Our dealers keep asking for a vacuum lifter that hangs on the customer's own crane and puts flat steel sheet on cutting tables. Rate it at 800 kg for horizontal sheets up to 3,000 x 1,500 mm, and let it take blanks down to 1,000 x 1,000 mm at up to 400 kg. One person steers it by hand and turns it as often as he likes, with his hands at least 400 mm outside the biggest sheet. He must be able to grip and release at the lifter and from a few metres away.

These are indoor shops with dust and oily sheet. Many cranes are rated at one tonne, sheet and lifter together. Hooks go up to DIN 15401 No. 2.5, so leave a gap 60 mm wide and 65 mm high. The lowest hooks stop 3.5 m above the floor, and the sheet must pass over machines 1.4 m high. There is 6 bar air at the crane on Euro DN 7.2 couplings, but no power, so anything electric runs 24 hours on a charge. Work to EN 13155: twice the load held at the vacuum where the alarm starts, nothing left bent at twice the load, and two deliberate actions to release. If the air fails, I want the sheet held for five minutes with the alarm on. It needs a parking stand that it can't slide off or fall from. Nothing longer than 2.6 m, because of the dealers' pallets.

Plan on 150 a year and no more than 4,000 euros to build. We have welding, machining, sheet and tube work, paint and assembly in house. Regular suppliers do castings, forgings, plastics and rubber moulding, plating, extrusions, springs, gears and circuit boards.

---

**What hangs on the hook**

The sheet weighs 800 x 9.81 = 7.85 kN. I allow 140 kg for the lifter, which makes 9.2 kN at the hook. Twice the rated load must leave nothing bent, so the tubes and plates of the main load path are S355 and I aim to stay below about 170 MPa at the rated load.

**How many pads, and how they share**

The alarm starts at -60 kPa. A pad that seals on 226 mm then holds 0.0401 m² x 60 kPa = 2.4 kN. Six such pads give 14.4 kN, short of the 15.7 kN that twice the load needs. Four pads would need a seal of 289 mm each and would leave thin sheet poorly supported. Eight pads give 19.3 kN.

That only counts if they share. On rigid stems a slightly bowed plate hangs on a few pads. Each stem therefore hangs on a die spring of 112 N/mm, so a height error of 1 mm shifts only 112 N against an average of 981 N. I estimate 1.1 kN on the worst pad, a factor of 2.2. A sleeve round the spring takes over at 1,456 N. A soft landing spring below lets the stem rise 50 mm as the pads touch down, and a ball joint gives each pad 10° of tilt.

**Reaching both sheet sizes**

Four crossbars slide along one beam, and two pad holders slide on each crossbar. Pad rows stand 540 to 850 mm apart. The outer pads spread to 2,077 mm between centres, which leaves 460 mm of overhang at each end of a 3 m sheet. For a 1 m blank the inner four pads close to 626 x 540 mm, and a ball valve shuts off each outer pad.

The beam is 70 x 70 x 4 tube, 2,340 mm long over its caps. With all pads at their outermost settings, the moment at the upright's bolts is 1,962 N x (873.5 + 298.5) mm = 2.30 kN m. That is 112 MPa in the plain tube and about 134 MPa at a port hole, even if the arch above gives no help.

A crossbar of 50 x 50 x 2.5 sees 1.1 kN x 385 mm at its sleeve, or 62 MPa.

**Making vacuum without power**

A 250 W electric pump would empty a 12 V, 7 Ah battery in 20 minutes. An ejector runs on the air that is already there, so the battery feeds only valves, controls, radio and alarm. At 0.2 A on average it lasts 35 hours.

Gripping must reach -60 kPa at once, so the lifter needs a reservoir. Pads and hoses hold about 2.9 litres. Starting from -80 kPa, at least 8.7 litres are needed. A separate tank would cost money and room. Welded airtight, beam and arch hold 13.7 litres, and the vacuum settles at 80 x 13.7 / 16.6 = 66 kPa. For this reason the stop screws on the beam sit in blind inserts.

A check valve keeps the vacuum if the air fails. The alarm starts at 60 kPa and the worst pad slips at about 27 kPa. Five minutes between the two allow a leak of 16.6 x 33 / 101 / 5 = 1.1 litres of free air a minute. The vacuum alone would start the alarm only at 60 kPa. A pressure switch ahead of the air valve, in series with the pads' vacuum switch, therefore starts it as soon as the air falls below 4 bar.

**Releasing only on purpose**

Two buttons must be pressed together, or two keys on the radio remote. The hand slide valve on the handle is held by an index plunger that has to be pulled first. The grip valve latches, so a dead battery does not drop the sheet. The stop button cuts the grip valve's supply without venting the pads.

**Hook, swivel and headroom**

A lug on the arch would put the hook 1.1 m lower. But the air line from the crane would then wind up as the load turns, and the hook block would hang right in front of the upright, whose face is 63 mm behind the lug's middle. I keep the lug for use with the mast off. Normally a mast carries the hanger high enough to turn freely, and its longest arm swings about 90 mm over the battery box.

The hanger turns on a hollow 35 mm spindle. A thrust bearing takes the weight, two bushes take the tilt, and a rotary union passes the air. Six degrees out of plumb, the spindle bears about 100 MPa at its shoulder, and the mast about 120 MPa at its upper pin hole.

The hook takes a solid 25 mm bar. Spanning the 433 mm between the bails alone, it would reach 650 MPa. Two links 70 mm apart pass the load down to a 60 x 3 spreader tube instead. The bar then sees 9.2 kN x 70 / 4 = 161 N m, or 105 MPa, and the spreader 115 MPa.

**Steering from outside the sheet**

The handle's cross bar lies 1,450 mm from the beam's middle, 700 mm beyond the edge of a 1,500 mm sheet. The hand valve sits 186 mm nearer the beam, and a hand 100 mm wide on it stays about 450 mm outside the sheet. On a handle 150 mm shorter it would be only 305 mm outside. Behind the beam there is no grip, because hands there would lie over a wide sheet. Two 40 x 40 x 2 rails share 500 N pressed on the bar: 250 N x 1,400 mm gives 101 MPa at the feet. The feet are bolted, so the handle comes off for shipping.

**Processes for 150 a year**

Tube is sawn and drilled in jigs, plate is laser-cut, cases are folded, and round parts are turned. Welded steel is powder coated with its threads masked. Only the pads, 1,200 a year, justify tooling: a pattern for the sand-cast A356 plate and a mould for the nitrile seal, which stands oil and can be replaced. Valves, ejector, die springs, bearings, switches, radio and fittings are bought.

**Hoses, leads and assembly**

Eight 10 mm hoses run from one manifold through a ring behind the upright, with slack for every slide. No two plugs on the control board are alike, so leads cannot be swapped.

Beam, arch and console are welded, leak-tested and coated first. The crossbars go on with their pads, inner pair first, then their stops. Control box and handle follow. The upright, with its rack and cabinet already fitted, goes on with four M16 bolts, and the mast last with two sleeved M10 bolts. Lids and pad seals come off for service without disturbing the frame.

**Parking**

Unhooked, the lifter is top-heavy. A post in the stand reaches 150 mm into the upright's open foot, and a tapered nose guides it in. The lifter comes free after 230 mm of lift. Each of the stand's six legs has a foot plate, 80 x 80 x 5 mm, for an M10 floor anchor. The anchors, not in the model yet, come with the stand and must be set before it is used.

**Check against the brief**

- Twice the load at -60 kPa: not shown yet. A pad may take 1.2 kN, and the 1.1 kN on the worst is an estimate, to be worked out with the beam's bend and a sheet off centre. The load sharing is to be tested, above all at twice the load, when the springs rest on their sleeves. Sheets longer than 3 m are outside the rating.
- Nothing bent at twice the load: the beam works out highest of the pieces calculated, at about 270 MPa against 355. The upright's flanges have still to be calculated. Bail welds and the whole frame are to be proof-tested.
- Sheet sizes: met, 3,000 x 1,500 down to 1,000 x 1,000 mm. A 400 kg blank puts the same 981 N on each of four pads.
- One tonne: met on an estimate. With the 140 kg allowed for the lifter, the crane carries 940 kg; even at the specified 155 kg, 955 kg. To be weighed.
- Headroom: met. Hook seat to sheet is 1.83 m under load, so the sheet reaches 1.67 m, over machines of 1.4 m. This height is the price of the swivel above the cabinet.
- Hook gap: met in bare steel only, 60 x 65 mm. The links must stand further apart by their coating.
- Air supply: met, with a Euro DN 7.2 plug on the hanger.
- Dust and oily sheet: nitrile seals and a 10 µm filter are drawn. The pads' sideways hold on oily sheet isn't shown, and has to be worked out and tested.
- Hands clear of the sheet: met at the handle's cross bar, 700 mm, and at the hand valve, about 450 mm. Missed at the control box, which lies over a wide sheet, and at the upright, where a magnet holds the remote. The operator must take the remote down before he grips a sheet, and put it back only after the sheet is released. With a load hanging, he should keep to the bar, the hand valve and the remote. The control box's buttons must move to the cross bar. Their housings there, and leads that unplug when the handle comes off, have still to be worked out.
- Endless turning: met, by the swivel and rotary union. Control from a distance: met, by radio. Control at the lifter: release met at the hand valve, gripping missed on a wide sheet until the buttons move.
- Two-action release: met. The two buttons are 68 mm apart, so they guard against a knock, not against one spread hand. On the cross bar they must sit one beside each grip, too far apart for one hand, and sunk in collars so that hands pushing the bar can't press them by accident.
- 24 hours on a charge: met by calculation, 35 hours.
- Five minutes without air, with the alarm on: the five minutes are to be tested against the leak limit. The alarm is met, by the pressure switch ahead of the air valve.
- Parking: the post stops sliding and falling off. Because a moving crane hook can catch the hanger and pull lifter and stand over together, the stand must be anchored to the floor, by the foot plates on its legs. How hard a pull at the hanger the post and the anchored stand then withstand is to be tested.
- Length: met, 2,340 mm of 2,600.
- Cost: not costed. The parts list must be priced against 4,000 euros before release. The frame as reservoir, stock tube, bought valves and only two tooled parts serve it.

One more point is open: the mast stands 38 mm behind the middle of the pads, so a heavy sheet hangs about 1° out of level, one long edge about 30 mm low. The buyer must say whether that suits his tables; if not, the mast must move forward.

The model that follows still has the buttons on the control box. Their move to the cross bar concerns people's safety, so please don't release it for building until it is in.

design.py (build123d, millimetres) builds the pieces and their assembly, and ends with product, the parts list, where each made piece names the folder of its shop programs. Its other words: bodies: what moves as one, the first standing still; joins: how the copies of a body hold; joints: a tree, each at 0 in the pose drawn; stops: copies that meet at the end of a range; followers: pushed along until they touch; springs: their two ends; cables: drawn only; order: each copy with the way it comes from, and how far; show: about six seconds of the product at work; carries: the load of its use; yearly: how many are made in a year; spec: the ratings, loads, sizes and flows of such a product; tools: tool points with their payload. Part 1 of 4:

FILE: design.py
"""Crane-hung pneumatic vacuum lifter for metal sheets to 800 kg, with eight pads, over its parking stand."""

import math
from collections import namedtuple

from build123d import *


RIGHT, LEFT, BACK, FRONT, UP, DOWN = (1, 0, 0), (-1, 0, 0), (0, 1, 0), (0, -1, 0), (0, 0, 1), (0, 0, -1)
SIDES = (-1, 1)
ON = (Align.CENTER, Align.CENTER, Align.MIN)
UNDER = (Align.CENTER, Align.CENTER, Align.MAX)
Section = namedtuple("Section", "w h wall")  # box tube, corner radius two walls
Round = namedtuple("Round", "d wall")
Bore = namedtuple("Bore", "at along d depth pitch", defaults=[0])  # tapped if it has a pitch
G14, G14_PITCH, G14_CORE = 13.16, 1.337, 11.8  # pipe thread G1/4, ISO 228
CLINCH = {4: (5.4, 7.9, 2), 5: (6.4, 8.7, 2), 6: (8.7, 11, 4)}  # shank, body and height of self-clinching nuts
WELD_NUT = {6: (11, 5, 8, 0.7), 8: (14, 6.5, 10.5, 0.8)}  # DIN 929: across flats, height, hole for the centring collar, its height
WASHER = {8: (8.4, 16, 1.6), 10: (10.5, 20, 2), 16: (17, 30, 3), 30: (31, 56, 4)}
NUT_H, LOCK_COLLAR = {10: 8.4, 30: 15}, 3
STANDOFF = {3: 4.2, 4: 7.1}
STANDOFF_H = 10
FINE, RELIEF, UNDERCUT = 1.5, 3, 1.1  # fine pitch; width and depth of a thread relief
WELD_PLAY, PANEL_PLAY = 0.5, 0.5  # on the diameter of holes that a tube is welded into, and of coated holes for panel parts
EDGE_BREAK = 0.3  # on cut edges that a hand meets
ANGLE_R = 1.25  # inner radius of bends in thick sheet, in thicknesses
PAYLOAD, SKEW = 800, -43  # kg; the turn of stand and hanger against the beam

# Main beam and arch: welded airtight, together they are the 14 litre vacuum reservoir
BEAM, BEAM_HALF, BEAM_Z, BEAM_CAP = Section(70, 70, 4), 1166, 470, 4
BEAM_SIDE, BEAM_TOP = BEAM.w / 2, BEAM_Z + BEAM.h / 2
ARCH, ARCH_X, ARCH_Z = Section(60, 80, 3), 260, 840
LUG_T, LUG_BASE, LUG_NOSE = 12, 250, 36  # the lug takes the crane when the mast is off
LUG_HOLES = [(73, 52), (127, 18)]  # height and diameter: crane hook, shackle pin
MID_STOP, END_STOP = 577, 1152
INSERT_D, INSERT_L, INSERT_THREAD, INSERT_DRILL = 16, 22, 12, 16  # stop screws in blind inserts, welded flush into the beam's back
BOSS_D, BOSS_H, BOSS_HOLE = 24, 12, 17
BOSS_PILOT = (BOSS_HOLE - 0.2, 2)
INLET_X, OUTLET_X, DISPLAY_X, DRAIN_X = -195, -155, 195, 270  # reservoir ports
PORTS = [((x, 0, BEAM.h / 2), UP) for x in (INLET_X, OUTLET_X, DISPLAY_X)] + [((DRAIN_X, 0, -BEAM.h / 2), DOWN)]
BEAM_STOPS = [s * x for x in (MID_STOP, END_STOP) for s in SIDES]
BEAM_BORES = ([Bore((x, BEAM_SIDE, 0), FRONT, INSERT_D, 8) for x in BEAM_STOPS]
              + [Bore(p, tuple(-v for v in way), BOSS_HOLE, 10) for p, way in PORTS]
              + [Bore((s * ARCH_X, 0, BEAM.h / 2), DOWN, 20, 12) for s in SIDES])

# Crossbars and pad holders
SLEEVE, SLEEVE_L = Section(80, 80, 4), 120
SLEEVE_Z = BEAM_TOP + SLEEVE.wall - SLEEVE.h / 2  # it hangs on the beam's top
CROSSBAR, CROSSBAR_HALF = Section(50, 50, 2.5), 500
CROSSBAR_Z = SLEEVE_Z - SLEEVE.h / 2 - CROSSBAR.h / 2
INNER_X, OUTER_X, PAD_Y = 500, 930, 420
HOLDER, HOLDER_L = Section(60, 60, 4), 90
HOLDER_Z = CROSSBAR_Z + CROSSBAR.h / 2 + HOLDER.wall - HOLDER.h / 2
HOLDER_STOPS, TWIN_Y, TWIN_PITCH = (220, 475), 75, 26  # stop screws and hose clip, in rivet nuts
RIVET_HOLE, RIVET_HEAD = 9, 0.6
CROSSBAR_BORES = [Bore((y, -CROSSBAR.w / 2, 0), BACK, RIVET_HOLE, 6) for y in (*(s * y for y in HOLDER_STOPS for s in SIDES), TWIN_Y)]
SLEEVE_BORES = [Bore((0, SLEEVE.w / 2, 0), FRONT, WELD_NUT[8][2], 8)]
HOLDER_BORES = [Bore((0, 0, -HOLDER.h / 2), UP, WELD_NUT[6][2], 8)]
KNOB_STUD = 16  # the clamp knobs behind the sleeves and under the holders

# Pad unit; heights from the sealing lip. A pad seals on 226 mm and holds 2.4 kN at -60 kPa.
# Each hangs on a die spring, so that no pad takes more than 1.1 kN of an 800 kg sheet up to 3000 x 1500: a factor of 2.2
PAD_Z, PAD_D = 245, 230
RIB_Z, WEB_Z, PLATE_Z = 5, 8, 11
RIB_RINGS, RIB_W, RIB_GAPS, SEAL_HOLE = (25, 47, 69, 91), 4, 8, 24  # support ribs under the pad
PLATE_D, PLATE_RIM, STEP_D, STEP_Z, HUB_D, HUB_Z = 212, 19, 160, 23, 50, 29
BONDED_ID, BONDED_WEB, BONDED_D, BONDED_T = 16.7, 19.33, 24, 1.5  # bonded seal M16 under the socket
RECESS_D, RECESS_Z = BONDED_D + 0.4, HUB_Z - 1  # the hub's recess centres that seal
SOCKET_Z = RECESS_Z + BONDED_T
GROOVE_Z, GROOVE_W, GROOVE_DEEP, COLLAR = 14, 3, 1.5, 4  # groove for the seal's bead
BAND_T, BAND_H, BAND_SQUEEZE = 1.5, 10, 0.6
BAND_R = PLATE_D / 2 + COLLAR - BAND_SQUEEZE
SOCKET_AF, SPIGOT, SPIGOT_L, AIR_BORE, AIR_Z = 36, 16, 21, 8, 41
BALL_D, BALL_Z, BALL_PLAY, BALL_TIP, NECK_D, POCKET_D, POCKET_DEEP = 24, 66, 0.05, 8, 14, 11, 13  # ball joint inside the brass socket
CAP_THREAD, CAP_THREAD_L, CAP_HOLE, CAP_LAND, CAP_H, CAP_CROWN = 30, 12, 17.5, 9, 11, 14
STEM_D, STEM_PLAY, STEM_TOP, ROD_D, ROD_FILLET, STEM_THREAD_L = 16, 0.06, 257, 10, 0.4, 28
KEY_AF, KEY_DEEP, KEY_DRILL = 5, 6, 8  # hexagon socket in the tip, which holds the stem while its nuts are turned
CLIP_Z, CLIP_GROOVE = BALL_Z + 15, 15.2  # groove for a circlip DIN 471 16
SEAT_Z, STROKE, TILT = CLIP_Z + 4, 50, 10
GUIDE_D, GUIDE_BORE, GUIDE_Z, GUIDE_TOP = 34, 17.5, SEAT_Z + STROKE, HOLDER_Z + HOLDER.h / 2 - PAD_Z
GUIDE_L = GUIDE_TOP - GUIDE_Z
BUSH_D, BUSH_L, SPRING_POCKET, SPRING_DEEP = 22, 25, 27, 25  # bush and spring
SPRING_D, SPRING_WIRE, SPRING_COILS, SPRING_FREE, SPRING_L = 25, 1.6, 8.5, 90, STROKE + SPRING_DEEP  # landing spring, 9 to 40 N
LOAD_D, LOAD_FREE, LOAD_PRELOAD, LOAD_TRAVEL = 20, 44, 2, 11  # die spring ISO 10243, 112 N/mm, above the guide: 224 to 1456 N
LOAD_WASHER, LOAD_SLEEVE = (10.5, 30, 2.5), Round(25, 2)  # the sleeve round the spring takes an overload
LOAD_Z, LOAD_L = GUIDE_TOP + LOAD_WASHER[2], LOAD_FREE - LOAD_PRELOAD
STEM_NUT_Z = LOAD_Z + LOAD_L + LOAD_WASHER[2]
VALVE_L, VALVE_MALE = 42, 9  # a ball valve in each socket's port shuts off a pad that the sheet leaves bare
STEM_X = (HOLDER.w + GUIDE_D) / 2

# Guide handle, long enough to keep a hand on its valve 400 mm outside the widest sheet
HANDLE, HANDLE_X, HANDLE_L, HANDLE_RISE = Section(40, 40, 2), 150, 1430, 4.5
FOOT_W, FOOT_H, FOOT_T, FOOT_PAD_T = 90, 66, 8, 12  # bolted feet that bear 500 N on a grip
FOOT_BOLTS = [(s * 33, t * 22) for s in SIDES for t in SIDES]
BAR, BAR_HALF, BAR_AT, GRIP_L = Round(25, 2), 335, 1400, 150
BRIDGE_AT, BRIDGE_L, BRIDGE_FOOT, BRIDGE_H, BRIDGE_T, SLIDE_X, SLIDE_Z = 1175, 330, 35, 46, 3, 25, 28
SLIDE_SLEEVE_D, SLIDE_SHUT, SLIDE_TRAVEL = 42, 10, 10
CATCH_D, CATCH_PIN, CATCH_THREAD_L, CATCH_TRAVEL, CATCH_PLAY = 12, 6, 20, 6, 0.5  # index plunger that keeps the slide valve open
CATCH_X = BRIDGE_T + SLIDE_SHUT + SLIDE_TRAVEL - CATCH_PLAY - CATCH_PIN / 2
CATCH_BOSS_D, CATCH_BOSS_H, CATCH_HOLE = 20, SLIDE_SLEEVE_D / 2 + CATCH_PLAY + CATCH_THREAD_L - SLIDE_Z, 16
CATCH_PILOT = (CATCH_HOLE - 0.2, 2)
SHELF_AT, SHELF_W, SHELF_L, SHELF_T = 1330, 110, 100, 4
HANDLE_CLIPS, CLIP_SCREW_Z, CLIP_EYE = (300, 800), -8, (14, 6.5)
HANDLE_BORES = {s: [Bore((BAR_AT, HANDLE.w / 2, 0), FRONT, BAR.d + WELD_PLAY, HANDLE.w + 10),
                    *(Bore((x, -s * HANDLE.w / 2, CLIP_SCREW_Z), (0, s, 0), 3.7, 4) for x in HANDLE_CLIPS)] for s in SIDES}
FOOT_FACE = BEAM_SIDE + FOOT_PAD_T + FOOT_T

# Control box on its console in the arch
BOX_W, BOX_H, BOX_D, BOX_Y, BOX_Z, SKIN = 360, 176, 125, -55, 635, 1.5
LID_D, LID_SCREW, LID_PLAY = 22, 12, 0.4
LID_VENTS = [(0, s * z) for s in SIDES for z in (70, 82)]  # in the lids of cabinet and battery box
CONSOLE_W, CONSOLE_H, CONSOLE_D, CONSOLE_T = 250, 250, 82, 2
SPARE_ENTRIES = [(s * 65, 102) for s in SIDES]
BOX_SCREWS = [(s * 100, t * 68) for s in SIDES for t in SIDES]  # x, z from the box's middle
BOX_GLANDS = [(90, -25), (90, 25)]
BOX_LID_Z, BOX_HOSES = 55, [(-81, 55), (-56, 68)]  # y, z of the hoses to gauge and display
BUTTON_Z, BUTTON_PITCH, BUTTON_HOLE = -52, 68, 22.3  # IEC 60947-5-1 mounting hole
BUTTONS = [((k - 2) * BUTTON_PITCH, BUTTON_Z) for k in range(5)]
DISPLAY_AT, DISPLAY_W, DISPLAY_H, GAUGE_AT, GAUGE_D = (-72, 26), 68, 36, (72, 26), 62
VENTS, VENT_L, VENT_W, VENT_PITCH = 9, 70, 4, 12
BOARD_W, BOARD_H, BOARD_T, BOARD_R, BOARD_X = 160, 100, 1.6, 2, -40  # control board
BOARD_HOLES = [(x, s * 44) for x in (-74, 0, 74) for s in SIDES]
PLUGS = {"J1": (68, 22), "J2": (68, -22), "J3": (-60, -42), "J4": (-42, -42), "J5": (-20, -42), "J6": (20, -42), "J7": (42, -42), "J8": (-30, 42)}

# Upright, bolted to the back of beam and arch
TIE_W, TIE_H, TIE_T, TIE_Y, TIE_BOLT, TIE_Z = 380, 80, 8, 55, 165, (475, ARCH_Z)  # flanges
BOLT_PAD_D = 45
UPRIGHT, UPRIGHT_FOOT, UPRIGHT_TOP, UPRIGHT_CAP = Section(90, 90, 3), BEAM_Z - BEAM.h / 2, 1585, 3
UPRIGHT_FRONT = TIE_Y + TIE_T
UPRIGHT_Y, UPRIGHT_BACK = UPRIGHT_FRONT + UPRIGHT.w / 2, UPRIGHT_FRONT + UPRIGHT.w
MAST, MAST_FOOT, MAST_TOP, MAST_PITCH, MAST_HOLES = Section(50, 50, 3), 1070, 1650, 40, 14
MAST_Y, MAST_FIRST, MAST_SIDE_HOLE = UPRIGHT_FRONT - MAST.w / 2, 35, 8
MAST_PIN = Round(16, 2.5)  # sleeves that take the shear and keep the bolts from crushing the tubes
MAST_BOLTS = [MAST_FOOT + MAST_FIRST + k * MAST_PITCH for k in (1, 10)]
MAST_BORES = ([Bore((MAST_FIRST + k * MAST_PITCH, -MAST.w / 2, 0), BACK, MAST_PIN.d + 0.5, MAST.w + 8) for k in range(MAST_HOLES)]
              + [Bore((MAST_FIRST + (k + 0.5) * MAST_PITCH, 0, MAST.h / 2), DOWN, MAST_SIDE_HOLE, MAST.h + 5) for k in range(MAST_HOLES - 1)])
UPRIGHT_BORES = [Bore((z - UPRIGHT_FOOT, -UPRIGHT.w / 2, 0), BACK, MAST_PIN.d + 0.5, UPRIGHT.w + 8) for z in MAST_BOLTS]

# Rack behind the upright
RACK, RACK_X, RACK_Y, RACK_FOOT, RACK_Z, RACK_TOP = Section(20, 20, 1.5), 87, 510, 455, 1240, 1570
ARM_Y = UPRIGHT_BACK + RACK.w
POST_Y, BEARER_Y, BEARER_BOLT = 425, (310, 470), 25
LEG_MOVES, PANEL_LEG_TOP = [770, (90, 60), 40], RACK_Z + 6
GUSSET_T, GUSSET_X, GUSSET_Z = 3, 83, RACK_Z - RACK.h / 2
GUSSET = [(350, 0), (455, 0), (455, -220), (410, -345), (335, -345), (250, -235), (350, -110)]  # y, and z under the arm
GUSSET_HOLES = [(417, -63 - 60 * k) for k in range(3)]  # the top one clears a manifold screw and its key
BRACE_L, BRACE_ANGLE = 420, 45
HOOP_ROD, HOOP_Z, HOOP_REACH, HOOP_R = Round(10, 0), 905, 75, 25
RING_MOVES = [HOOP_REACH - HOOP_R, (90, HOOP_R), 2 * (RACK_X - HOOP_R), (90, HOOP_R), HOOP_REACH - HOOP_R]

# Valve panel with the manifold: a port for each pad, one for the gauge, and the pad switch in its end
PANEL_T, PANEL_BOLTS = 3, (500, 800, 1205)
PANEL_X = RACK_X - RACK.w / 2 - PANEL_T
PANEL = [(440, 475), (530, 475), (530, 1050), (630, 1050), (630, 1225), (250, 1225), (250, 1050), (440, 1050)]
MANIFOLD_W, MANIFOLD_H, MANIFOLD_L, MANIFOLD_BORE, MANIFOLD_BORE_Z = 30, 45, 220, 11, 18
MANIFOLD_Y, MANIFOLD_Z, PORT_PITCH = 372, 1130, 25
MANIFOLD_SCREWS = [(y, 37) for y in (-80, 45)]
MANIFOLD_PORTS = [(k - 3.5) * PORT_PITCH for k in range(8)]
GAUGE_PORT = (-MANIFOLD_W / 2, 0, MANIFOLD_BORE_Z)

# Air cabinet on the rack; places in and on it are y, z or x, y of the product
CABINET_W, CABINET_L, CABINET_H = 150, 410, 310
CABINET_Y, CABINET_Z = 405, RACK_Z + RACK.h / 2 + CABINET_H / 2
CABINET_FLOOR, CABINET_ROOF, CABINET_BACK = CABINET_Z - CABINET_H / 2, CABINET_Z + CABINET_H / 2, CABINET_Y + CABINET_L / 2
CABINET_LID_Z = 100
PLATE_L, PLATE_H, PLATE_T = 384, 260, 3  # backplate and all that it carries
PLATE_X = STANDOFF_H - CABINET_W / 2
PLATE_FACE = PLATE_X + PLATE_T
PLATE_SCREWS = [(CABINET_Y + s * 178, CABINET_Z + t * 118) for s in SIDES for t in SIDES]
AIR_VALVE, GRIP_VALVE, FILTER, STRIP = (480, 1490), (355, 1345), (245.5, 1355), (520, 1340)
VALVE_HOLES, VALVE_IN, VALVE_AXIS = [(s * 22.75, 13) for s in SIDES], -9.75, 11
FILTER_HOLES, FILTER_AXIS, STRIP_HOLES = [(s * 15, s * 44) for s in SIDES], 24, [(s * 48, 0) for s in SIDES]
ROOF_ENTRIES = {"air": (-30, 300), "suction": (0, 390)}
FLOOR_ENTRIES = {"pads": (PLATE_FACE + FILTER_AXIS, FILTER[0]), "suction": (-20, 275), "return": (PLATE_FACE + VALVE_AXIS, GRIP_VALVE[0] + VALVE_IN)}
FLOOR_GLANDS, ROOF_GLAND = [(32, 228), (15, 275), (0, 570)], (15, 495)
GROMMET_HOLE, GLAND_HOLE = 16, 16 + PANEL_PLAY
EJECTOR_Y, EJECTOR_L, EJECTOR_W, EJECTOR_H, EJECTOR_SCREWS, SUCTION_Y = 370, 170, 40, 46, (390, 480), 390
SILENCER_D, SILENCER_L = 44, 170

# Battery and radio box on the cabinet
TOP_W, TOP_L, TOP_H, TOP_Y, TOP_LID_Z = 120, 280, 220, 575, 70
TOP_Z, TOP_ROOF, TOP_BACK = CABINET_ROOF + TOP_H / 2, CABINET_ROOF + TOP_H, TOP_Y + TOP_L / 2
TOP_BOLTS = [(s * 25, y) for s in SIDES for y in (458, 525)]  # its fixings and contents
BATTERY, BATTERY_Y, BATTERY_Z, SPACER_D = (65, 151, 94), 616, CABINET_ROOF + SKIN, 10
SPACER_L, SPACER_WASHER, POST_FOAM, FOAM, FOAM_SQUEEZE = 70, 1, 3, (130, 20, 4), 0.9  # foam on the posts and on both sides takes up the battery's tolerance
BAY, POST_OFF = SPACER_L + SPACER_WASHER, SPACER_D / 2 + POST_FOAM - FOAM_SQUEEZE
BATTERY_POSTS = [*((s * (BATTERY[1] / 2 + POST_OFF), 50) for s in SIDES), (0, BATTERY[2] + POST_OFF)]  # y, z from the battery's foot
RADIO, RADIO_HOLES, TOP_STRIP = (500, 1715), [(s * 42, 0) for s in SIDES], (635, 1700)
BEACON_Y, ANTENNA_Y, ANTENNA_LEAN = 500, 685, 35
TOP_SOCKETS = {"switch": (-22, 1745, 16), "fuse": (14, 1745, 12), "charge": (14, 1704, 8)}  # x, z, thread
REMOTE_Z = 1080  # the remote control on the far side of the upright

# Swivel and hanger; the hanger's own x runs along its spreader
# Loaded and tilted 6 degrees, the spindle bears 360 N m and 98 MPa; two bushes take that moment, and the thrust bearing only the 9.2 kN
SPINDLE_D, SPINDLE_BOSS, SPINDLE_BOSS_H, SPINDLE_SPIGOT, SPINDLE_H = 35, 60, 34, 10, 142  # spindle and bearings
SPINDLE_THREAD, SPINDLE_FLAT, SPINDLE_PORT, SPINDLE_FILLET = 30, 27, 20, 2.5
SPINDLE_BORE = SPINDLE_H - SPINDLE_PORT + 6
KEYWAY_W, KEYWAY_R, KEYWAY_L = 6, 12, 16  # for the tab washer MB6, DIN 5406
LOCK_D, LOCK_H, LOCK_SLOT, TAB_WASHER, TAB_REACH = 45, 7, (5, 2), (30, 38, 1.25), 49  # slotted nut KM6, DIN 981, and its tab washer
BLOCK, BLOCK_R, BLOCK_H, BLOCK_Z = 65, 2, 75, MAST_TOP + SPINDLE_BOSS_H + 2
BLOCK_BUSH, BLOCK_BUSH_L, BLOCK_BUSH_Z = 39, 30, (1, 33)
THRUST_D, THRUST_H, THRUST_POCKET = 52, 12, 11
THRUST_Z = BLOCK_Z + BLOCK_H - THRUST_POCKET
BAIL, BAIL_Z, BAIL_MOVES = Round(38, 3), BLOCK_Z + 50, [57, (72, 90), 120, (18, 90), 171]
BAIL_GUSSET, BAIL_GUSSET_T = [(0, 0), (0, -29), (8, -29), (56, -4), (56, 0)], 8  # under each bail's root, whose weld then bears 70 MPa
SPREADER, SPREADER_Z, SPREADER_END, SPREADER_MOVES = Round(60, 3), 1972, 270, [560, (35, 120), 95]
HOOK_BAR, HOOK_BAR_END, HOOK_BAR_MOVES = Round(25, 0), 250, [505, (25, 55), 55]  # solid
HOOK_BAR_Z = 2080
HOOK_BAR_CHAMFER, LINK_T, LINK_X, LINK_RIM = 1.5, 10, 35, 9
GUARD, GUARD_X, GUARD_R = Round(20, 1.5), 150, 60
GUARD_MOVES = [42, (90, GUARD_R), 2 * (GUARD_X - GUARD_R), (90, GUARD_R), 42]
STRAP_Z, STRAP_H, STRAP_T, STRAP_HALF = 1835, 30, 6, (191, 201)
UNIT_X, UNIT_W, UNIT_D, UNIT_PORT, UNIT_SCREW = 85, 40, 44, 25, 12
TAB_AT, TAB_Z, TAB_T = (50, -55), 2014, 6

# Parking stand
STAND_AT, STAND_W, STAND_H, STAND_TUBE = (-521, -720, 0), 1500, 202, Section(50, 30, 2)
STAND_LEG_TOP, STAND_LEG_FOOT, STAND_LEG_T, SHEET_T = 100, 35, 4, 3
STAND_FOOT, STAND_FOOT_T, ANCHOR_HOLE = 80, 5, 12  # foot plates inside the legs, for M10 floor anchors
REST_X, REST_W, REST_D, REST_T, REST_TOP_T, MAT_T = -125, 500, 300, 1.5, 3, 4
REST_BOX, REST_H = (REST_W - 12, REST_D - 12), BEAM_Z - BEAM.h / 2 - MAT_T - REST_TOP_T - STAND_H
REST_SLOT, REST_SLOT_X = (110, 14), 116
POST, POST_IN, NOSE_W, NOSE_H, NOSE_T = Section(80, 80, 2), 150, 108, 80, 4  # the upright's open foot is set down over a post in the rest
SHEET_TOP = STAND_H + SHEET_T
LIFT, LIFT_LOW, LIFT_CLEAR = 2300, SHEET_TOP - PAD_Z - STROKE, 500


def at(origin, z=UP, x=None):
    return Plane(origin, x_dir=x, z_dir=z).location


def lift(z):
    return Pos(0, 0, z)


def drill(bores):
    for bore in bores:
        with Locations(at(bore.at, bore.along)):
            Cylinder(bore.d / 2, bore.depth, align=ON, mode=Mode.SUBTRACT)


def through(d, points):
    """Holes along z through the part in hand."""
    with Locations(*[(x, y, 0) for x, y in points]):
        Cylinder(d / 2, 400, mode=Mode.SUBTRACT)


def rod(d, z0, z1, mode=Mode.ADD):
    with Locations((0, 0, z0)):
        Cylinder(d / 2, z1 - z0, align=ON, mode=mode)


def hexagon(flats, z0, z1, mode=Mode.ADD):
    with BuildSketch(Plane.XY.offset(z0)) as outline:
        RegularPolygon(flats / 2, 6, major_radius=False)
    extrude(outline.sketch, amount=z1 - z0, mode=mode)


def turned(profile, mode=Mode.ADD):
    """Revolves (radius, z) corners about z; a third number is the radius of the arc that ends there, negative if it runs anticlockwise."""
    with BuildSketch(Plane.XZ) as outline:
        with BuildLine():
            for a, b in zip(profile, profile[1:] + profile[:1]):
                RadiusArc(a[:2], b[:2], b[2]) if len(b) > 2 else Line(a[:2], b)
        make_face()
    revolve(outline.sketch, Axis.Z, mode=mode)


def ring_profile(section):
    """A tube's or rod's section, as a sketch across x."""
    with BuildSketch(Plane.YZ) as outline:
        if isinstance(section, Section):
            RectangleRounded(section.w, section.h, 2 * section.wall)
            RectangleRounded(section.w - 2 * section.wall, section.h - 2 * section.wall, section.wall, mode=Mode.SUBTRACT)
        else:
            Circle(section.d / 2)
            if section.wall:
                Circle(section.d / 2 - section.wall, mode=Mode.SUBTRACT)
    return outline.sketch


Sawn = namedtuple("Sawn", "section x0 x1 start end bores", defaults=[0, 0, ()])  # along x; the ends lean by start and end degrees with z


def sawn(stock):
    spare = 2 * max(stock.section)
    with BuildPart() as tube:
        extrude(Pos(stock.x0 - spare) * ring_profile(stock.section), amount=stock.x1 - stock.x0 + 2 * spare, dir=RIGHT)
        for x, lean, keep in ((stock.x0, stock.start, Keep.TOP), (stock.x1, stock.end, Keep.BOTTOM)):
            split(bisect_by=Plane((x, 0, 0), z_dir=(1, 0, -math.tan(math.radians(lean)))), keep=keep)
        drill(stock.bores)
    return tube.part


def centre_line(moves):
    """Straights and (angle, radius) bends to the left, from the origin along x."""
    point, heading = Vector(0, 0), Vector(1, 0)
    with BuildLine() as path:
        for move in moves:
            edge = JernArc(point, heading, move[1], move[0]) if isinstance(move, tuple) else Line(point, point + heading * move)
            point, heading = edge @ 1, edge % 1
    return Wire(path.edges()), point


def bent(section, moves, bores=()):
    with BuildPart() as tube:
        sweep(ring_profile(section), centre_line(moves)[0])
        drill(bores)
    return tube.part


def plate(corners, thickness, radius, holes=()):
    """A flat piece on z = 0; holes are (diameter, centres)."""
    with BuildPart() as part:
        with BuildSketch() as outline:
            Polygon(*corners, align=None)
            fillet(outline.vertices(), radius)
        extrude(amount=thickness, dir=UP)
        for d, centres in holes:
            through(d, centres)
    return part.part


def oblong(w, h):
    return [(-w / 2, -h / 2), (w / 2, -h / 2), (w / 2, h / 2), (-w / 2, h / 2)]


def tray(web, w, h, depth, t):
    """Sheet with four flanges that rise from the plane web; inner radius t, corners relieved and closed to 0.3."""
    with BuildPart() as part:
        for side, span, run in ((Plane(web.origin, web.x_dir, -web.y_dir), w, h), (Plane(web.origin, web.y_dir, web.x_dir), h, w)):
            with BuildSketch(side):
                RectangleRounded(span, depth + 3 * t, 2 * t, align=(Align.CENTER, Align.MIN))
                with Locations((0, t)):
                    RectangleRounded(span - 2 * t, depth + 3 * t, t, align=(Align.CENTER, Align.MIN), mode=Mode.SUBTRACT)
                Rectangle(span, depth, align=(Align.CENTER, Align.MIN), mode=Mode.INTERSECT)
            extrude(amount=run / 2 - 3 * t, both=True)
            with BuildSketch(side):
                with Locations(*[(s * (span - t) / 2, 3 * t) for s in SIDES]):
                    Rectangle(t, depth - 3 * t, align=(Align.CENTER, Align.MIN))
            extrude(amount=run / 2 - t - 0.2, both=True)
    return part.part


def angle(a, b, length, t):
    """Sheet bent once along z: legs a along x and b along y, inner radius ANGLE_R t."""
    with BuildPart() as part:
        with BuildSketch() as outline:
            Polygon((0, 0), (a, 0), (a, t), (t, t), (t, b), (0, b), align=None)
            fillet(outline.vertices().sort_by_distance((t, t))[0], ANGLE_R * t)
            fillet(outline.vertices().sort_by_distance((0, 0))[0], (ANGLE_R + 1) * t)
        extrude(amount=length)
    return part.part


def lid(web, w, h, bores, vents=()):
    """Shallow tray that fits inside a case of w by h."""
    with BuildPart() as part:
        add(tray(web, w - 2 * (SKIN + LID_PLAY), h - 2 * (SKIN + LID_PLAY), LID_D, SKIN))
        drill(bores)
        if vents:
            with BuildSketch(web), Locations(*vents):
                SlotOverall(VENT_L, VENT_W)
            extrude(amount=SKIN, mode=Mode.SUBTRACT)
    return part.part


def wall_holes(d, places, deep=2 * SKIN + LID_PLAY + 0.2):
    """Holes at places whose z points out of the wall."""
    return [Bore(tuple(p.position), tuple(-Plane(p).z_dir), d, deep) for p in places]


def inner_seats(places, hole, head):
    """Screws whose heads pass the lower wall of a rack tube and bear on its upper wall."""
    return [bore for x in places for bore in (Bore((x, 0, -RACK.h / 2), UP, head, 7), Bore((x, 0, RACK.h / 2), DOWN, hole, 5))]


# Stock lengths
BAIL_X = BLOCK / 2 + centre_line(BAIL_MOVES)[1].X
BAIL_TOP = BAIL_Z + centre_line(BAIL_MOVES)[1].Y
STAND_AXIS = (STAND_W - STAND_TUBE.h) / 2
RACK_LEG = RACK_FOOT + RACK.h / 2
STOCK = {
    "beam": Sawn(BEAM, -BEAM_HALF, BEAM_HALF, bores=BEAM_BORES),
    "arch_post": Sawn(ARCH, 0, ARCH_Z - BEAM_TOP, end=45),
    "arch_head": Sawn(ARCH, -ARCH_X, ARCH_X, -45, 45),
    "sleeve": Sawn(SLEEVE, -SLEEVE_L / 2, SLEEVE_L / 2, bores=SLEEVE_BORES),
    "crossbar": Sawn(CROSSBAR, -CROSSBAR_HALF, CROSSBAR_HALF, bores=CROSSBAR_BORES),
    "holder": Sawn(HOLDER, -HOLDER_L / 2, HOLDER_L / 2, bores=HOLDER_BORES),
    "spring_sleeve": Sawn(LOAD_SLEEVE, 0, LOAD_L - LOAD_TRAVEL),
    "left_rail": Sawn(HANDLE, 0, HANDLE_L, start=HANDLE_RISE, bores=HANDLE_BORES[-1]),
    "right_rail": Sawn(HANDLE, 0, HANDLE_L, start=HANDLE_RISE, bores=HANDLE_BORES[1]),
    "handle_bar": Sawn(BAR, -BAR_HALF, BAR_HALF),
    "upright": Sawn(UPRIGHT, 0, UPRIGHT_TOP - UPRIGHT_FOOT, bores=UPRIGHT_BORES),
    "mast": Sawn(MAST, 0, MAST_TOP - MAST_FOOT, bores=MAST_BORES),
    "mast_pin": Sawn(MAST_PIN, 0, MAST.w + UPRIGHT.w),
    "brace": Sawn(CROSSBAR, 0, BRACE_L, start=BRACE_ANGLE),
    "rack_tie": Sawn(RACK, -RACK_X - RACK.w / 2, RACK_X + RACK.w / 2),
    "top_tie": Sawn(RACK, -RACK_X - RACK.w / 2, UPRIGHT.w / 2),
    "rack_arm": Sawn(RACK, 0, RACK_Y - RACK.w / 2 - ARM_Y),
    "ejector_arm": Sawn(RACK, 0, EJECTOR_Y + EJECTOR_L - ARM_Y, bores=inner_seats([y - ARM_Y for y in EJECTOR_SCREWS], 5.5, 10)),
    "rack_post": Sawn(RACK, 0, RACK_TOP - RACK_Z - RACK.h),
    "rack_foot": Sawn(RACK, 0, RACK_Y + RACK.w - UPRIGHT_FRONT),
    "panel_leg": Sawn(RACK, 0, PANEL_LEG_TOP - RACK_LEG, bores=inner_seats([z - RACK_LEG for z in PANEL_BOLTS], 5.5, 10)),
    "bearer": Sawn(RACK, RACK.w / 2 - RACK_X, RACK_X - RACK.w / 2, bores=inner_seats([s * BEARER_BOLT for s in SIDES], 6.6, 11)),
    "stand_rail": Sawn(STAND_TUBE, -STAND_AXIS, STAND_AXIS, -45, 45),
    "stand_slat": Sawn(STAND_TUBE, STAND_TUBE.h - STAND_W / 2, STAND_W / 2 - STAND_TUBE.h),
    "rest_side": Sawn(STAND_TUBE, 0, REST_D - STAND_TUBE.h / 2, end=45),
    "rest_back": Sawn(STAND_TUBE, (STAND_TUBE.h - REST_W) / 2, (REST_W - STAND_TUBE.h) / 2, -45, 45),
    "rest_slat": Sawn(STAND_TUBE, STAND_TUBE.h - REST_W / 2, REST_W / 2 - STAND_TUBE.h),
    "rest_post": Sawn(POST, 0, UPRIGHT_FOOT + POST_IN - STAND_H),
}
BENT = {
    "rack_leg": (RACK, LEG_MOVES),
    "hose_ring": (HOOP_ROD, RING_MOVES),
    "guard": (GUARD, GUARD_MOVES),
    "bail": (BAIL, BAIL_MOVES, [Bore((BAIL_X - (BLOCK + BAIL.d) / 2, HOOK_BAR_Z - BAIL_Z, 0), RIGHT, HOOK_BAR.d + WELD_PLAY, BAIL.d + 12)]),
    "spreader": (SPREADER, SPREADER_MOVES, [Bore((SPREADER_END + s * BAIL_X, -SPREADER.d / 2, 0), BACK, BAIL.d + 2 * WELD_PLAY, SPREADER.d + 15)
                                            for s in SIDES]),
    "hook_bar": (HOOK_BAR, HOOK_BAR_MOVES),
}

# Where the main groups stand
BEAM_AT = lift(BEAM_Z)
BARS = [(-OUTER_X, 1), (-INNER_X, 1), (INNER_X, -1), (OUTER_X, -1)]  # x, and the way to the middle
PADS = [(x, inward, s) for x, inward in BARS for s in SIDES]
PAD_AT = [Pos(x + inward * STEM_X, s * PAD_Y, PAD_Z) * Rot(0, 0, 180 * (s > 0)) for x, inward, s in PADS]  # y toward the beam
HOLDER_AT = [Pos(x, s * PAD_Y, HOLDER_Z) * Rot(0, 0, 90) for x, _, s in PADS]
CROSSBAR_AT = [at((x, 0, CROSSBAR_Z), (0, 0, inward), BACK) for x, inward in BARS]
SLEEVE_AT = [Pos(x, 0, SLEEVE_Z) for x, _ in BARS]
PORT_AT = [BEAM_AT * at(p, way, RIGHT) for p, way in PORTS]
HANDLE_AT = Pos(0, -FOOT_FACE, BEAM_Z) * Rot(0, 0, -90) * Rot(0, -HANDLE_RISE, 0)  # x along the rails, y to the right
BOX_AT = Pos(0, BOX_Y, BOX_Z)
CABINET_AT = Pos(0, CABINET_Y, CABINET_Z)
TOP_AT = Pos(0, TOP_Y, TOP_Z)
HANGER_AT = Pos(0, MAST_Y, 0) * Rot(0, 0, SKEW)
TABLE_AT = Pos(STAND_AT) * Rot(0, 0, SKEW)
REST_AT = TABLE_AT * Pos(REST_X, (STAND_W + REST_D) / 2)
POST_AT = Pos(0, UPRIGHT_Y)
POST_IN_REST = REST_AT.inverse() * POST_AT


def on_face(x, z):
    return at((x, BOX_Y - BOX_D, BOX_Z + z), FRONT, RIGHT)


def on_back(x, z):
    return at((x, BOX_Y, BOX_Z + z), BACK, RIGHT)


def on_wall(x, y, z, way=BACK):
    return at((x, y, z), RIGHT, way)


def inside(home, places):
    """The places as the piece at home sees them."""
    return [home.inverse() * p for p in places]


# Holes of the three cases, each place on the outer face with z pointing out
BOX_LID_AT = [at((s * BOX_W / 2, BOX_Y - LID_SCREW, BOX_Z + t * BOX_LID_Z), (s, 0, 0)) for s in SIDES for t in SIDES]
CABINET_LID_AT = [at((CABINET_W / 2 - LID_SCREW, CABINET_Y + s * CABINET_L / 2, CABINET_Z + t * CABINET_LID_Z), (0, s, 0)) for s in SIDES
                  for t in SIDES]
TOP_LID_AT = [at((TOP_W / 2 - LID_SCREW, TOP_Y + s * TOP_L / 2, TOP_Z + t * TOP_LID_Z), (0, s, 0)) for s in SIDES for t in SIDES]
BOX_HOSE_AT = [at((BOX_W / 2, BOX_Y + y, BOX_Z + z), RIGHT) for y, z in BOX_HOSES]
BOX_SCREW_AT = [on_back(*p) for p in BOX_SCREWS]
BOX_GLAND_AT = [on_back(*p) for p in BOX_GLANDS]
BOARD_POST_AT = [on_back(BOARD_X + x, z) for x, z in BOARD_HOLES]
BOARD_AT = at((BOARD_X, BOX_Y - STANDOFF_H, BOX_Z), FRONT, RIGHT)
CABINET_BOLT_AT = [at((s * BEARER_BOLT, y, CABINET_FLOOR), DOWN) for y in BEARER_Y for s in SIDES]
TOP_BOLT_AT = [at((x, y, CABINET_ROOF)) for x, y in TOP_BOLTS]
PLATE_POST_AT = [at((-CABINET_W / 2, y, z), LEFT) for y, z in PLATE_SCREWS]
ROOF_AT = {name: at((x, y, CABINET_ROOF)) for name, (x, y) in ROOF_ENTRIES.items()}
FLOOR_AT = {name: at((x, y, CABINET_FLOOR), DOWN) for name, (x, y) in FLOOR_ENTRIES.items()}
REAR_ENTRY_AT = at((PLATE_FACE + VALVE_AXIS, CABINET_BACK, AIR_VALVE[1]), BACK)
GROMMET_AT = [*ROOF_AT.values(), *FLOOR_AT.values(), REAR_ENTRY_AT]
FLOOR_GLAND_AT = [at((x, y, CABINET_FLOOR), DOWN, RIGHT) for x, y in FLOOR_GLANDS]
ROOF_GLAND_AT = at((*ROOF_GLAND, CABINET_ROOF + SKIN))
PLATE_AT = on_wall(PLATE_X, CABINET_Y, CABINET_Z)
AIR_VALVE_AT, GRIP_VALVE_AT = on_wall(PLATE_FACE, *AIR_VALVE, DOWN), on_wall(PLATE_FACE, *GRIP_VALVE)
FILTER_AT, STRIP_AT = on_wall(PLATE_FACE, *FILTER), on_wall(PLATE_FACE, *STRIP)
VALVE_SCREW_AT = [home * Pos(p) for home in (AIR_VALVE_AT, GRIP_VALVE_AT) for p in VALVE_HOLES]
FOOT_SCREW_AT = [*(FILTER_AT * Pos(p) for p in FILTER_HOLES), *(STRIP_AT * Pos(p) for p in STRIP_HOLES)]
RADIO_AT, TOP_STRIP_AT = (on_wall(STANDOFF_H - TOP_W / 2, *p) for p in (RADIO, TOP_STRIP))
TOP_SCREW_AT = [*(RADIO_AT * Pos(p) for p in RADIO_HOLES), *(TOP_STRIP_AT * Pos(p) for p in STRIP_HOLES)]
TOP_POST_AT = [p * at((0, 0, -STANDOFF_H), DOWN) for p in TOP_SCREW_AT]
STUD_AT = [at((-TOP_W / 2, BATTERY_Y + y, BATTERY_Z + z), LEFT) for y, z in BATTERY_POSTS]
BEACON_AT, ANTENNA_AT = Pos(0, BEACON_Y, TOP_ROOF), Pos(0, ANTENNA_Y, TOP_ROOF)
SOCKET_AT = {name: at((x, TOP_BACK, z), BACK) for name, (x, z, _) in TOP_SOCKETS.items()}
FLIP = Rot(180, 0, 0)
CASE_FRONT, CASE_BACK = Plane((0, -BOX_D, 0), RIGHT, BACK), Plane((0, 0, 0), RIGHT, FRONT)


def case_side(x):
    """The web of a tray that lies across x and opens toward the middle."""
    return Plane((x, 0, 0), BACK, RIGHT if x < 0 else LEFT)


# ---------------------------------------------------------------- frame
def make_beam():
    return sawn(STOCK["beam"])


def make_beam_cap():
    return plate(oblong(BEAM.w - BEAM.wall, BEAM.h - BEAM.wall), BEAM_CAP, 1.5 * BEAM.wall)


def make_arch_post():
    return sawn(STOCK["arch_post"])


def make_arch_head():
    return sawn(STOCK["arch_head"])


def make_lug():
    with BuildPart() as lug:
        with BuildSketch():
            Rectangle(LUG_BASE, 6, align=(Align.CENTER, Align.MIN))
            with Locations((0, LUG_HOLES[1][0])):
                Circle(LUG_NOSE)
            hull(LUG_BASE / 2, 6, LUG_HOLES[1][0], LUG_NOSE)
        extrude(amount=LUG_T)
        for height, d in LUG_HOLES:
            through(d, [(0, height)])
    return lug.part


def hull(x, y, height, radius):
    """Fills a sketch from the corners (-x, y) and (x, y) to where their lines touch the circle at that height."""
    turn = math.atan2(y - height, x) + math.acos(radius / math.hypot(x, y - height))
    touch = (radius * math.cos(turn), height + radius * math.sin(turn))
    Polygon((-x, y), (x, y), touch, (-touch[0], touch[1]), align=None)


def bush_blank(d, length, bore):
    with BuildPart() as part:
        rod(d, 0, length)
        chamfer(part.edges().sort_by(Axis.Z)[-1], 1)
        through(bore, [(0, 0)])
    return part.part


def make_beam_pad():
    return bush_blank(BOLT_PAD_D, TIE_Y - BEAM_SIDE, 16)  # tapped M16


def make_arch_pad():
    return bush_blank(BOLT_PAD_D, TIE_Y - ARCH.w / 2, 16)  # tapped M16


def piloted_boss(d, height, bore, pilot):
    with BuildPart() as boss:
        add(bush_blank(d, height, bore))
        rod(pilot[0], -pilot[1], 0)  # pilot in the wall
        through(bore, [(0, 0)])
    return boss.part


def make_port_boss():
    return piloted_boss(BOSS_D, BOSS_H, G14, BOSS_PILOT)


def make_stop_insert():
    with BuildPart() as insert:
        rod(INSERT_D - 0.1, -INSERT_L, 0)
        chamfer(insert.edges().sort_by(Axis.Z)[-1], 1)  # for the weld
        rod(6.8, -INSERT_DRILL, 0, Mode.SUBTRACT)
        rod(8, -INSERT_THREAD, 0, Mode.SUBTRACT)  # tapped M8
    return insert.part


def make_handle_pad():
    return plate(oblong(FOOT_W, BEAM.h), FOOT_PAD_T, 5, [(8, FOOT_BOLTS)])  # tapped M8


CONSOLE_WEB = Plane((0, 0, BEAM_TOP + CONSOLE_H / 2 - BOX_Z), RIGHT, BACK)


def make_console():
    with BuildPart() as console:
        add(tray(CONSOLE_WEB, CONSOLE_W, CONSOLE_H, CONSOLE_D, CONSOLE_T))
        for d, points in ((CLINCH[6][0], BOX_SCREWS), (30, BOX_GLANDS), (12, SPARE_ENTRIES)):
            drill(Bore((x, 0, z), BACK, d, CONSOLE_T) for x, z in points)
    return console.part


# ---------------------------------------------------------------- crossbars and pads
def make_sleeve():
    return sawn(STOCK["sleeve"])


def make_crossbar():
    return sawn(STOCK["crossbar"])


def make_holder():
    return sawn(STOCK["holder"])


def make_stem_guide():
    with BuildPart() as guide:
        rod(GUIDE_D, 0, GUIDE_L)
        rod(GUIDE_BORE, 0, GUIDE_L, Mode.SUBTRACT)
        rod(SPRING_POCKET, 0, SPRING_DEEP, Mode.SUBTRACT)
        rod(BUSH_D, GUIDE_L - BUSH_L, GUIDE_L, Mode.SUBTRACT)  # H7
        chamfer(guide.faces().sort_by(Axis.Z)[-1].edges(), 0.5)
    return guide.part


STEM_R, NECK_Z = (STEM_D - STEM_PLAY) / 2, math.sqrt(BALL_D**2 - NECK_D**2) / 2
STEM_L, STEM_GROOVE, STEM_SHOULDER = STEM_TOP - BALL_Z, CLIP_Z - BALL_Z, GUIDE_TOP - BALL_Z
BALL_FLAT = math.sqrt(BALL_D**2 - BALL_TIP**2) / 2


def make_stem():
    """The ball's centre is the origin; above the shoulder it carries the load spring, and ends in an M10 thread."""
    with BuildPart() as stem:
        turned([(0, -BALL_FLAT), (BALL_TIP / 2, -BALL_FLAT), (NECK_D / 2, NECK_Z, -BALL_D / 2), (NECK_D / 2, STEM_GROOVE - 2),
                (STEM_R, STEM_GROOVE - 2),
                (STEM_R, STEM_GROOVE), (CLIP_GROOVE / 2, STEM_GROOVE), (CLIP_GROOVE / 2, STEM_GROOVE + 1.1), (STEM_R, STEM_GROOVE + 1.1),
                (STEM_R, STEM_SHOULDER - 0.5), (STEM_R - 0.5, STEM_SHOULDER), (ROD_D / 2 + ROD_FILLET, STEM_SHOULDER),
                (ROD_D / 2, STEM_SHOULDER + ROD_FILLET, ROD_FILLET), (ROD_D / 2, STEM_L - 1), (ROD_D / 2 - 1, STEM_L), (0, STEM_L)])
        rod(KEY_AF, STEM_L - KEY_DRILL, STEM_L, Mode.SUBTRACT)
        hexagon(KEY_AF, STEM_L - KEY_DEEP, STEM_L, Mode.SUBTRACT)
    return stem.part


def make_spring_sleeve():
    return sawn(STOCK["spring_sleeve"])


def make_spring():
    with BuildPart() as spring:
        rod(SPRING_D, 0, SPRING_L)
        rod(SPRING_D - 2 * SPRING_WIRE, 0, SPRING_L, Mode.SUBTRACT)
    return spring.part


SEAT_R, SOCKET_H, SOCKET_PORT = BALL_D / 2 + BALL_PLAY, BALL_Z - SOCKET_Z, AIR_Z - SOCKET_Z
SOCKET_HEX, SOCKET_CROSS = SOCKET_H - CAP_THREAD_L - 0.5, (SOCKET_AF + AIR_BORE) / 2 + 1
SEAT_LOW, SEAT_HIGH = (math.sqrt(SEAT_R**2 - d**2 / 4) for d in (POCKET_D, CAP_HOLE))
SOCKET_BORES = [Bore((0, SOCKET_AF / 2, SOCKET_PORT), FRONT, G14_CORE, SOCKET_CROSS),
                Bore((0, SOCKET_AF / 2, SOCKET_PORT), FRONT, G14, 10, G14_PITCH)]


def make_ball_socket():
    with BuildPart() as socket:
        hexagon(SOCKET_AF, 0, SOCKET_HEX)
        turned([(0, -SPIGOT_L), (SPIGOT / 2 - 1, -SPIGOT_L), (SPIGOT / 2, 1 - SPIGOT_L), (SPIGOT / 2, -RELIEF), (SPIGOT / 2 - UNDERCUT, -RELIEF),
                (SPIGOT / 2 - UNDERCUT, 0),
                (CAP_THREAD / 2 - UNDERCUT, 0), (CAP_THREAD / 2 - UNDERCUT, SOCKET_HEX + RELIEF), (CAP_THREAD / 2, SOCKET_HEX + RELIEF),
                (CAP_THREAD / 2, SOCKET_H - 1),
                (CAP_THREAD / 2 - 1, SOCKET_H), (SEAT_R, SOCKET_H), (POCKET_D / 2, SOCKET_H - SEAT_LOW, SEAT_R),
                (POCKET_D / 2, SOCKET_H - POCKET_DEEP), (0, SOCKET_H - POCKET_DEEP)])
        rod(AIR_BORE, -SPIGOT_L, SOCKET_PORT, Mode.SUBTRACT)
        drill(SOCKET_BORES)
    return socket.part


def make_ball_cap():
    with BuildPart() as cap:
        hexagon(SOCKET_AF, -CAP_THREAD_L, CAP_H)
        turned([(0, -CAP_THREAD_L), (CAP_CROWN + 8, -CAP_THREAD_L), (CAP_CROWN + 8, CAP_H - 8), (CAP_CROWN, CAP_H), (0, CAP_H)], Mode.INTERSECT)
        turned([(0, -CAP_THREAD_L), (CAP_THREAD / 2, -CAP_THREAD_L), (CAP_THREAD / 2, -RELIEF), (CAP_THREAD / 2 + 0.2, -RELIEF),
                (CAP_THREAD / 2 + 0.2, 0),
                (SEAT_R, 0), (CAP_HOLE / 2, SEAT_HIGH, -SEAT_R),
                (CAP_HOLE / 2, CAP_LAND), (CAP_HOLE / 2 + CAP_H - CAP_LAND, CAP_H), (0, CAP_H)], Mode.SUBTRACT)
    return cap.part


PLATE_TOP = [(PLATE_D / 2, PLATE_RIM), (STEP_D / 2 + 4, PLATE_RIM), (STEP_D / 2, STEP_Z), (HUB_D / 2 + 7, STEP_Z), (HUB_D / 2, HUB_Z)]


def make_pad_plate():
    r, low, high = PLATE_D / 2, GROOVE_Z - GROOVE_W / 2, GROOVE_Z + GROOVE_W / 2
    with BuildPart() as part:
        turned([(SPIGOT / 2, PLATE_Z), (r, PLATE_Z), (r, low), (r - GROOVE_DEEP, low), (r - GROOVE_DEEP, high), (r, high), *PLATE_TOP,
                (RECESS_D / 2, HUB_Z), (RECESS_D / 2, RECESS_Z), (SPIGOT / 2, RECESS_Z)])
    return part.part


SEAL_R = PLATE_D / 2
SEAL_UNDER = [(SEAL_HOLE / 2, WEB_Z), (SEAL_R - 3, WEB_Z), (PAD_D / 2 - 2, 0), (PAD_D / 2, 0)]
SEAL_OVER = [(PAD_D / 2, 0.8), (SEAL_R + COLLAR, WEB_Z - 1), (SEAL_R + COLLAR, PLATE_RIM - 1), (SEAL_R + COLLAR - 1, PLATE_RIM), (SEAL_R, PLATE_RIM),
             (SEAL_R, GROOVE_Z + 1.4),
             (SEAL_R - 1.2, GROOVE_Z + 0.6), (SEAL_R - 1.2, GROOVE_Z - 0.6), (SEAL_R, GROOVE_Z - 1.4), (SEAL_R, PLATE_Z), (SEAL_HOLE / 2, PLATE_Z)]


def seal_ribs():
    with BuildPart() as ribs:
        with BuildSketch(Plane.XY.offset(RIB_Z)):
            for r in reversed(RIB_RINGS):
                Circle(r + RIB_W / 2)
                Circle(r - RIB_W / 2, mode=Mode.SUBTRACT)
            with PolarLocations(0, RIB_GAPS // 2, angular_range=180):
                Rectangle(PAD_D, 6, mode=Mode.SUBTRACT)  # air passes between the ribs
        extrude(amount=WEB_Z - RIB_Z)
    return ribs.part


def make_seal():
    with BuildPart() as seal:
        turned(SEAL_UNDER + SEAL_OVER)
        add(seal_ribs())
    return seal.part


def make_seal_band():
    with BuildPart() as band:
        rod(2 * (BAND_R + BAND_T), 0, BAND_H)
        rod(2 * BAND_R, 0, BAND_H, Mode.SUBTRACT)
    return band.part


# ---------------------------------------------------------------- guide handle
def make_handle_foot():
    return plate(oblong(FOOT_W, FOOT_H), FOOT_T, 5, [(9, FOOT_BOLTS)])


def make_left_rail():
    return sawn(STOCK["left_rail"])


def make_right_rail():
    return sawn(STOCK["right_rail"])


def make_handle_bar():
    return sawn(STOCK["handle_bar"])


CATCH_BORE = Bore((CATCH_X, 0, BRIDGE_L / 2 + SLIDE_X), BACK, CATCH_HOLE, 2 * BRIDGE_T)


def folded_bridge():
    with BuildPart() as bridge:
        add(angle(BRIDGE_FOOT, BRIDGE_H, BRIDGE_L, BRIDGE_T))
        fillet(bridge.edges().filter_by(Axis.X).group_by(Axis.Y)[-1], 10)
        drill([Bore((0, SLIDE_Z, BRIDGE_L / 2 + SLIDE_X), RIGHT, 20 + PANEL_PLAY, BRIDGE_T)])
    return bridge.part


def make_valve_bridge():
    with BuildPart() as bridge:
        add(folded_bridge())
        drill([CATCH_BORE])
    return bridge.part


def make_catch_boss():
    return piloted_boss(CATCH_BOSS_D, CATCH_BOSS_H, CATCH_D, CATCH_PILOT)  # tapped M12 x 1.5


def make_pendant_shelf():
    return plate(oblong(SHELF_L, SHELF_W), SHELF_T, 6)

# ---------------------------------------------------------------- control box
def make_box_cover():
    with BuildPart() as cover:
        add(tray(CASE_FRONT, BOX_W, BOX_H, BOX_D, SKIN))
        drill(wall_holes(BUTTON_HOLE, inside(BOX_AT, [on_face(*p) for p in BUTTONS])))
        drill(wall_holes(GAUGE_D + 1, inside(BOX_AT, [on_face(*GAUGE_AT)])))
        drill(wall_holes(4.5, inside(BOX_AT, BOX_LID_AT)) + wall_holes(10, inside(BOX_AT, BOX_HOSE_AT)))
        with BuildSketch(Plane.XZ.offset(BOX_D)):
            with Locations(DISPLAY_AT):
                RectangleRounded(DISPLAY_W + 0.6, DISPLAY_H + 0.6, 1)
        extrude(amount=-SKIN, mode=Mode.SUBTRACT)
        with BuildSketch(Plane.YZ.offset(-BOX_W / 2)):  # slots for the buzzer
            with Locations((-BOX_D / 2 - 8, 0)), GridLocations(0, VENT_PITCH, 1, VENTS):
                SlotOverall(VENT_L, VENT_W)
        extrude(amount=SKIN, mode=Mode.SUBTRACT)
    return cover.part


def make_box_back():
    holes = ((CLINCH[4][0], BOX_LID_AT), (6.6, BOX_SCREW_AT), (GLAND_HOLE, BOX_GLAND_AT), (STANDOFF[3], BOARD_POST_AT))
    return lid(CASE_BACK, BOX_W, BOX_H, [b for d, places in holes for b in wall_holes(d, inside(BOX_AT, places))])


def make_board():
    return plate(oblong(BOARD_W, BOARD_H), BOARD_T, BOARD_R, [(3.2, BOARD_HOLES)])


# ---------------------------------------------------------------- upright and rack
def make_flange():
    return plate(oblong(TIE_W, TIE_H), TIE_T, 8, [(18, [(s * TIE_BOLT, 0) for s in SIDES])])


def make_upright():
    return sawn(STOCK["upright"])


def make_upright_cap():
    return plate(oblong(UPRIGHT.w - UPRIGHT.wall, UPRIGHT.h - UPRIGHT.wall), UPRIGHT_CAP, 1.5 * UPRIGHT.wall)


def make_mast():
    return sawn(STOCK["mast"])


def make_mast_pin():
    return sawn(STOCK["mast_pin"])


def make_brace():
    return sawn(STOCK["brace"])


def make_gusset():
    return plate(GUSSET, GUSSET_T, 4, [(14, GUSSET_HOLES)])


def make_rack_tie():
    return sawn(STOCK["rack_tie"])


def make_top_tie():
    return sawn(STOCK["top_tie"])


def make_rack_arm():
    return sawn(STOCK["rack_arm"])


def make_ejector_arm():
    return sawn(STOCK["ejector_arm"])


def make_rack_post():
    return sawn(STOCK["rack_post"])


def make_rack_foot():
    return sawn(STOCK["rack_foot"])


def make_rack_leg():
    return bent(*BENT["rack_leg"])


def make_panel_leg():
    return sawn(STOCK["panel_leg"])


def make_bearer():
    return sawn(STOCK["bearer"])


def make_hose_ring():
    return bent(*BENT["hose_ring"])


MANIFOLD_FIXINGS = [(MANIFOLD_Y + y, MANIFOLD_Z + z) for y, z in MANIFOLD_SCREWS]


def make_valve_panel():
    return plate(PANEL, PANEL_T, 6, [(5.5, MANIFOLD_FIXINGS), (CLINCH[5][0], [(RACK_Y, z) for z in PANEL_BOLTS])])


def make_manifold():
    with BuildPart() as manifold:
        Box(MANIFOLD_W, MANIFOLD_L, MANIFOLD_H, align=ON)
        drill([Bore((0, -MANIFOLD_L / 2, MANIFOLD_BORE_Z), BACK, MANIFOLD_BORE, MANIFOLD_L)])
        drill(Bore((0, s * MANIFOLD_L / 2, MANIFOLD_BORE_Z), (0, -s, 0), d, deep) for s in SIDES for d, deep in ((G14_CORE, 17), (G14, 12)))
        drill(Bore((0, y, 0), UP, d, deep) for y in MANIFOLD_PORTS for d, deep in ((G14_CORE, MANIFOLD_BORE_Z), (G14, 12)))
        drill(Bore(GAUGE_PORT, RIGHT, d, deep) for d, deep in ((G14_CORE, MANIFOLD_W / 2), (G14, 9)))
        drill(Bore((MANIFOLD_W / 2, y, z), LEFT, d, deep) for y, z in MANIFOLD_SCREWS for d, deep in ((4.2, 16), (5, 12)))
    return manifold.part


# ---------------------------------------------------------------- cabinet and battery box
def case(home, width, length, height, holes):
    with BuildPart() as part:
        add(tray(case_side(-width / 2), length, height, width, SKIN))
        for d, places in holes:
            drill(wall_holes(d, inside(home, places)))
    return part.part


def make_cabinet():
    # The four corner seams are TIG welded and dressed flush, so that the end walls carry the roof under the battery box
    return case(CABINET_AT, CABINET_W, CABINET_L, CABINET_H,
                [(4.5, CABINET_LID_AT), (CLINCH[6][0], CABINET_BOLT_AT), (CLINCH[5][0], TOP_BOLT_AT), (STANDOFF[4], PLATE_POST_AT),
                 (GROMMET_HOLE, GROMMET_AT), (GLAND_HOLE, [*FLOOR_GLAND_AT, ROOF_GLAND_AT])])


def make_cabinet_lid():
    return lid(case_side(CABINET_W / 2), CABINET_L, CABINET_H, wall_holes(CLINCH[4][0], inside(CABINET_AT, CABINET_LID_AT)), LID_VENTS)


def make_backplate():
    spots = lambda places: [(p.position.X, p.position.Y) for p in inside(PLATE_AT, places)]
    return plate(oblong(PLATE_L, PLATE_H), PLATE_T, 5, [(4.5, spots(PLATE_POST_AT)), (CLINCH[4][0], spots(VALVE_SCREW_AT + FOOT_SCREW_AT))])


def make_battery_box():
    return case(TOP_AT, TOP_W, TOP_L, TOP_H,
                [(4.5, TOP_LID_AT), (5.5, [p * FLIP for p in TOP_BOLT_AT]), (STANDOFF[4], TOP_POST_AT), (5, STUD_AT), (GLAND_HOLE, [ROOF_GLAND_AT]),
                 (BUTTON_HOLE, [BEACON_AT]), (12 + PANEL_PLAY, [ANTENNA_AT]),
                 *((d + PANEL_PLAY, [SOCKET_AT[name]]) for name, (_, _, d) in TOP_SOCKETS.items())])


def make_battery_lid():
    return lid(case_side(TOP_W / 2), TOP_L, TOP_H, wall_holes(CLINCH[4][0], inside(TOP_AT, TOP_LID_AT)), LID_VENTS)


def make_battery_bar():
    return plate([(-92, 38), (92, 38), (92, 62), (14, 111), (-14, 111), (-92, 62)], PANEL_T, 4, [(5.5, BATTERY_POSTS)])


def make_battery_foam():
    return plate(oblong(*FOAM[:2]), FOAM[2], 3)


# ---------------------------------------------------------------- swivel and hanger
SPINDLE_SEAT = THRUST_Z + THRUST_H - MAST_TOP  # the nut draws its washer tight on this shoulder; the block keeps 0.5 of end float
SPINDLE_R, SPIGOT_R = SPINDLE_D / 2 - 0.02, MAST.w / 2 - MAST.wall - WELD_PLAY
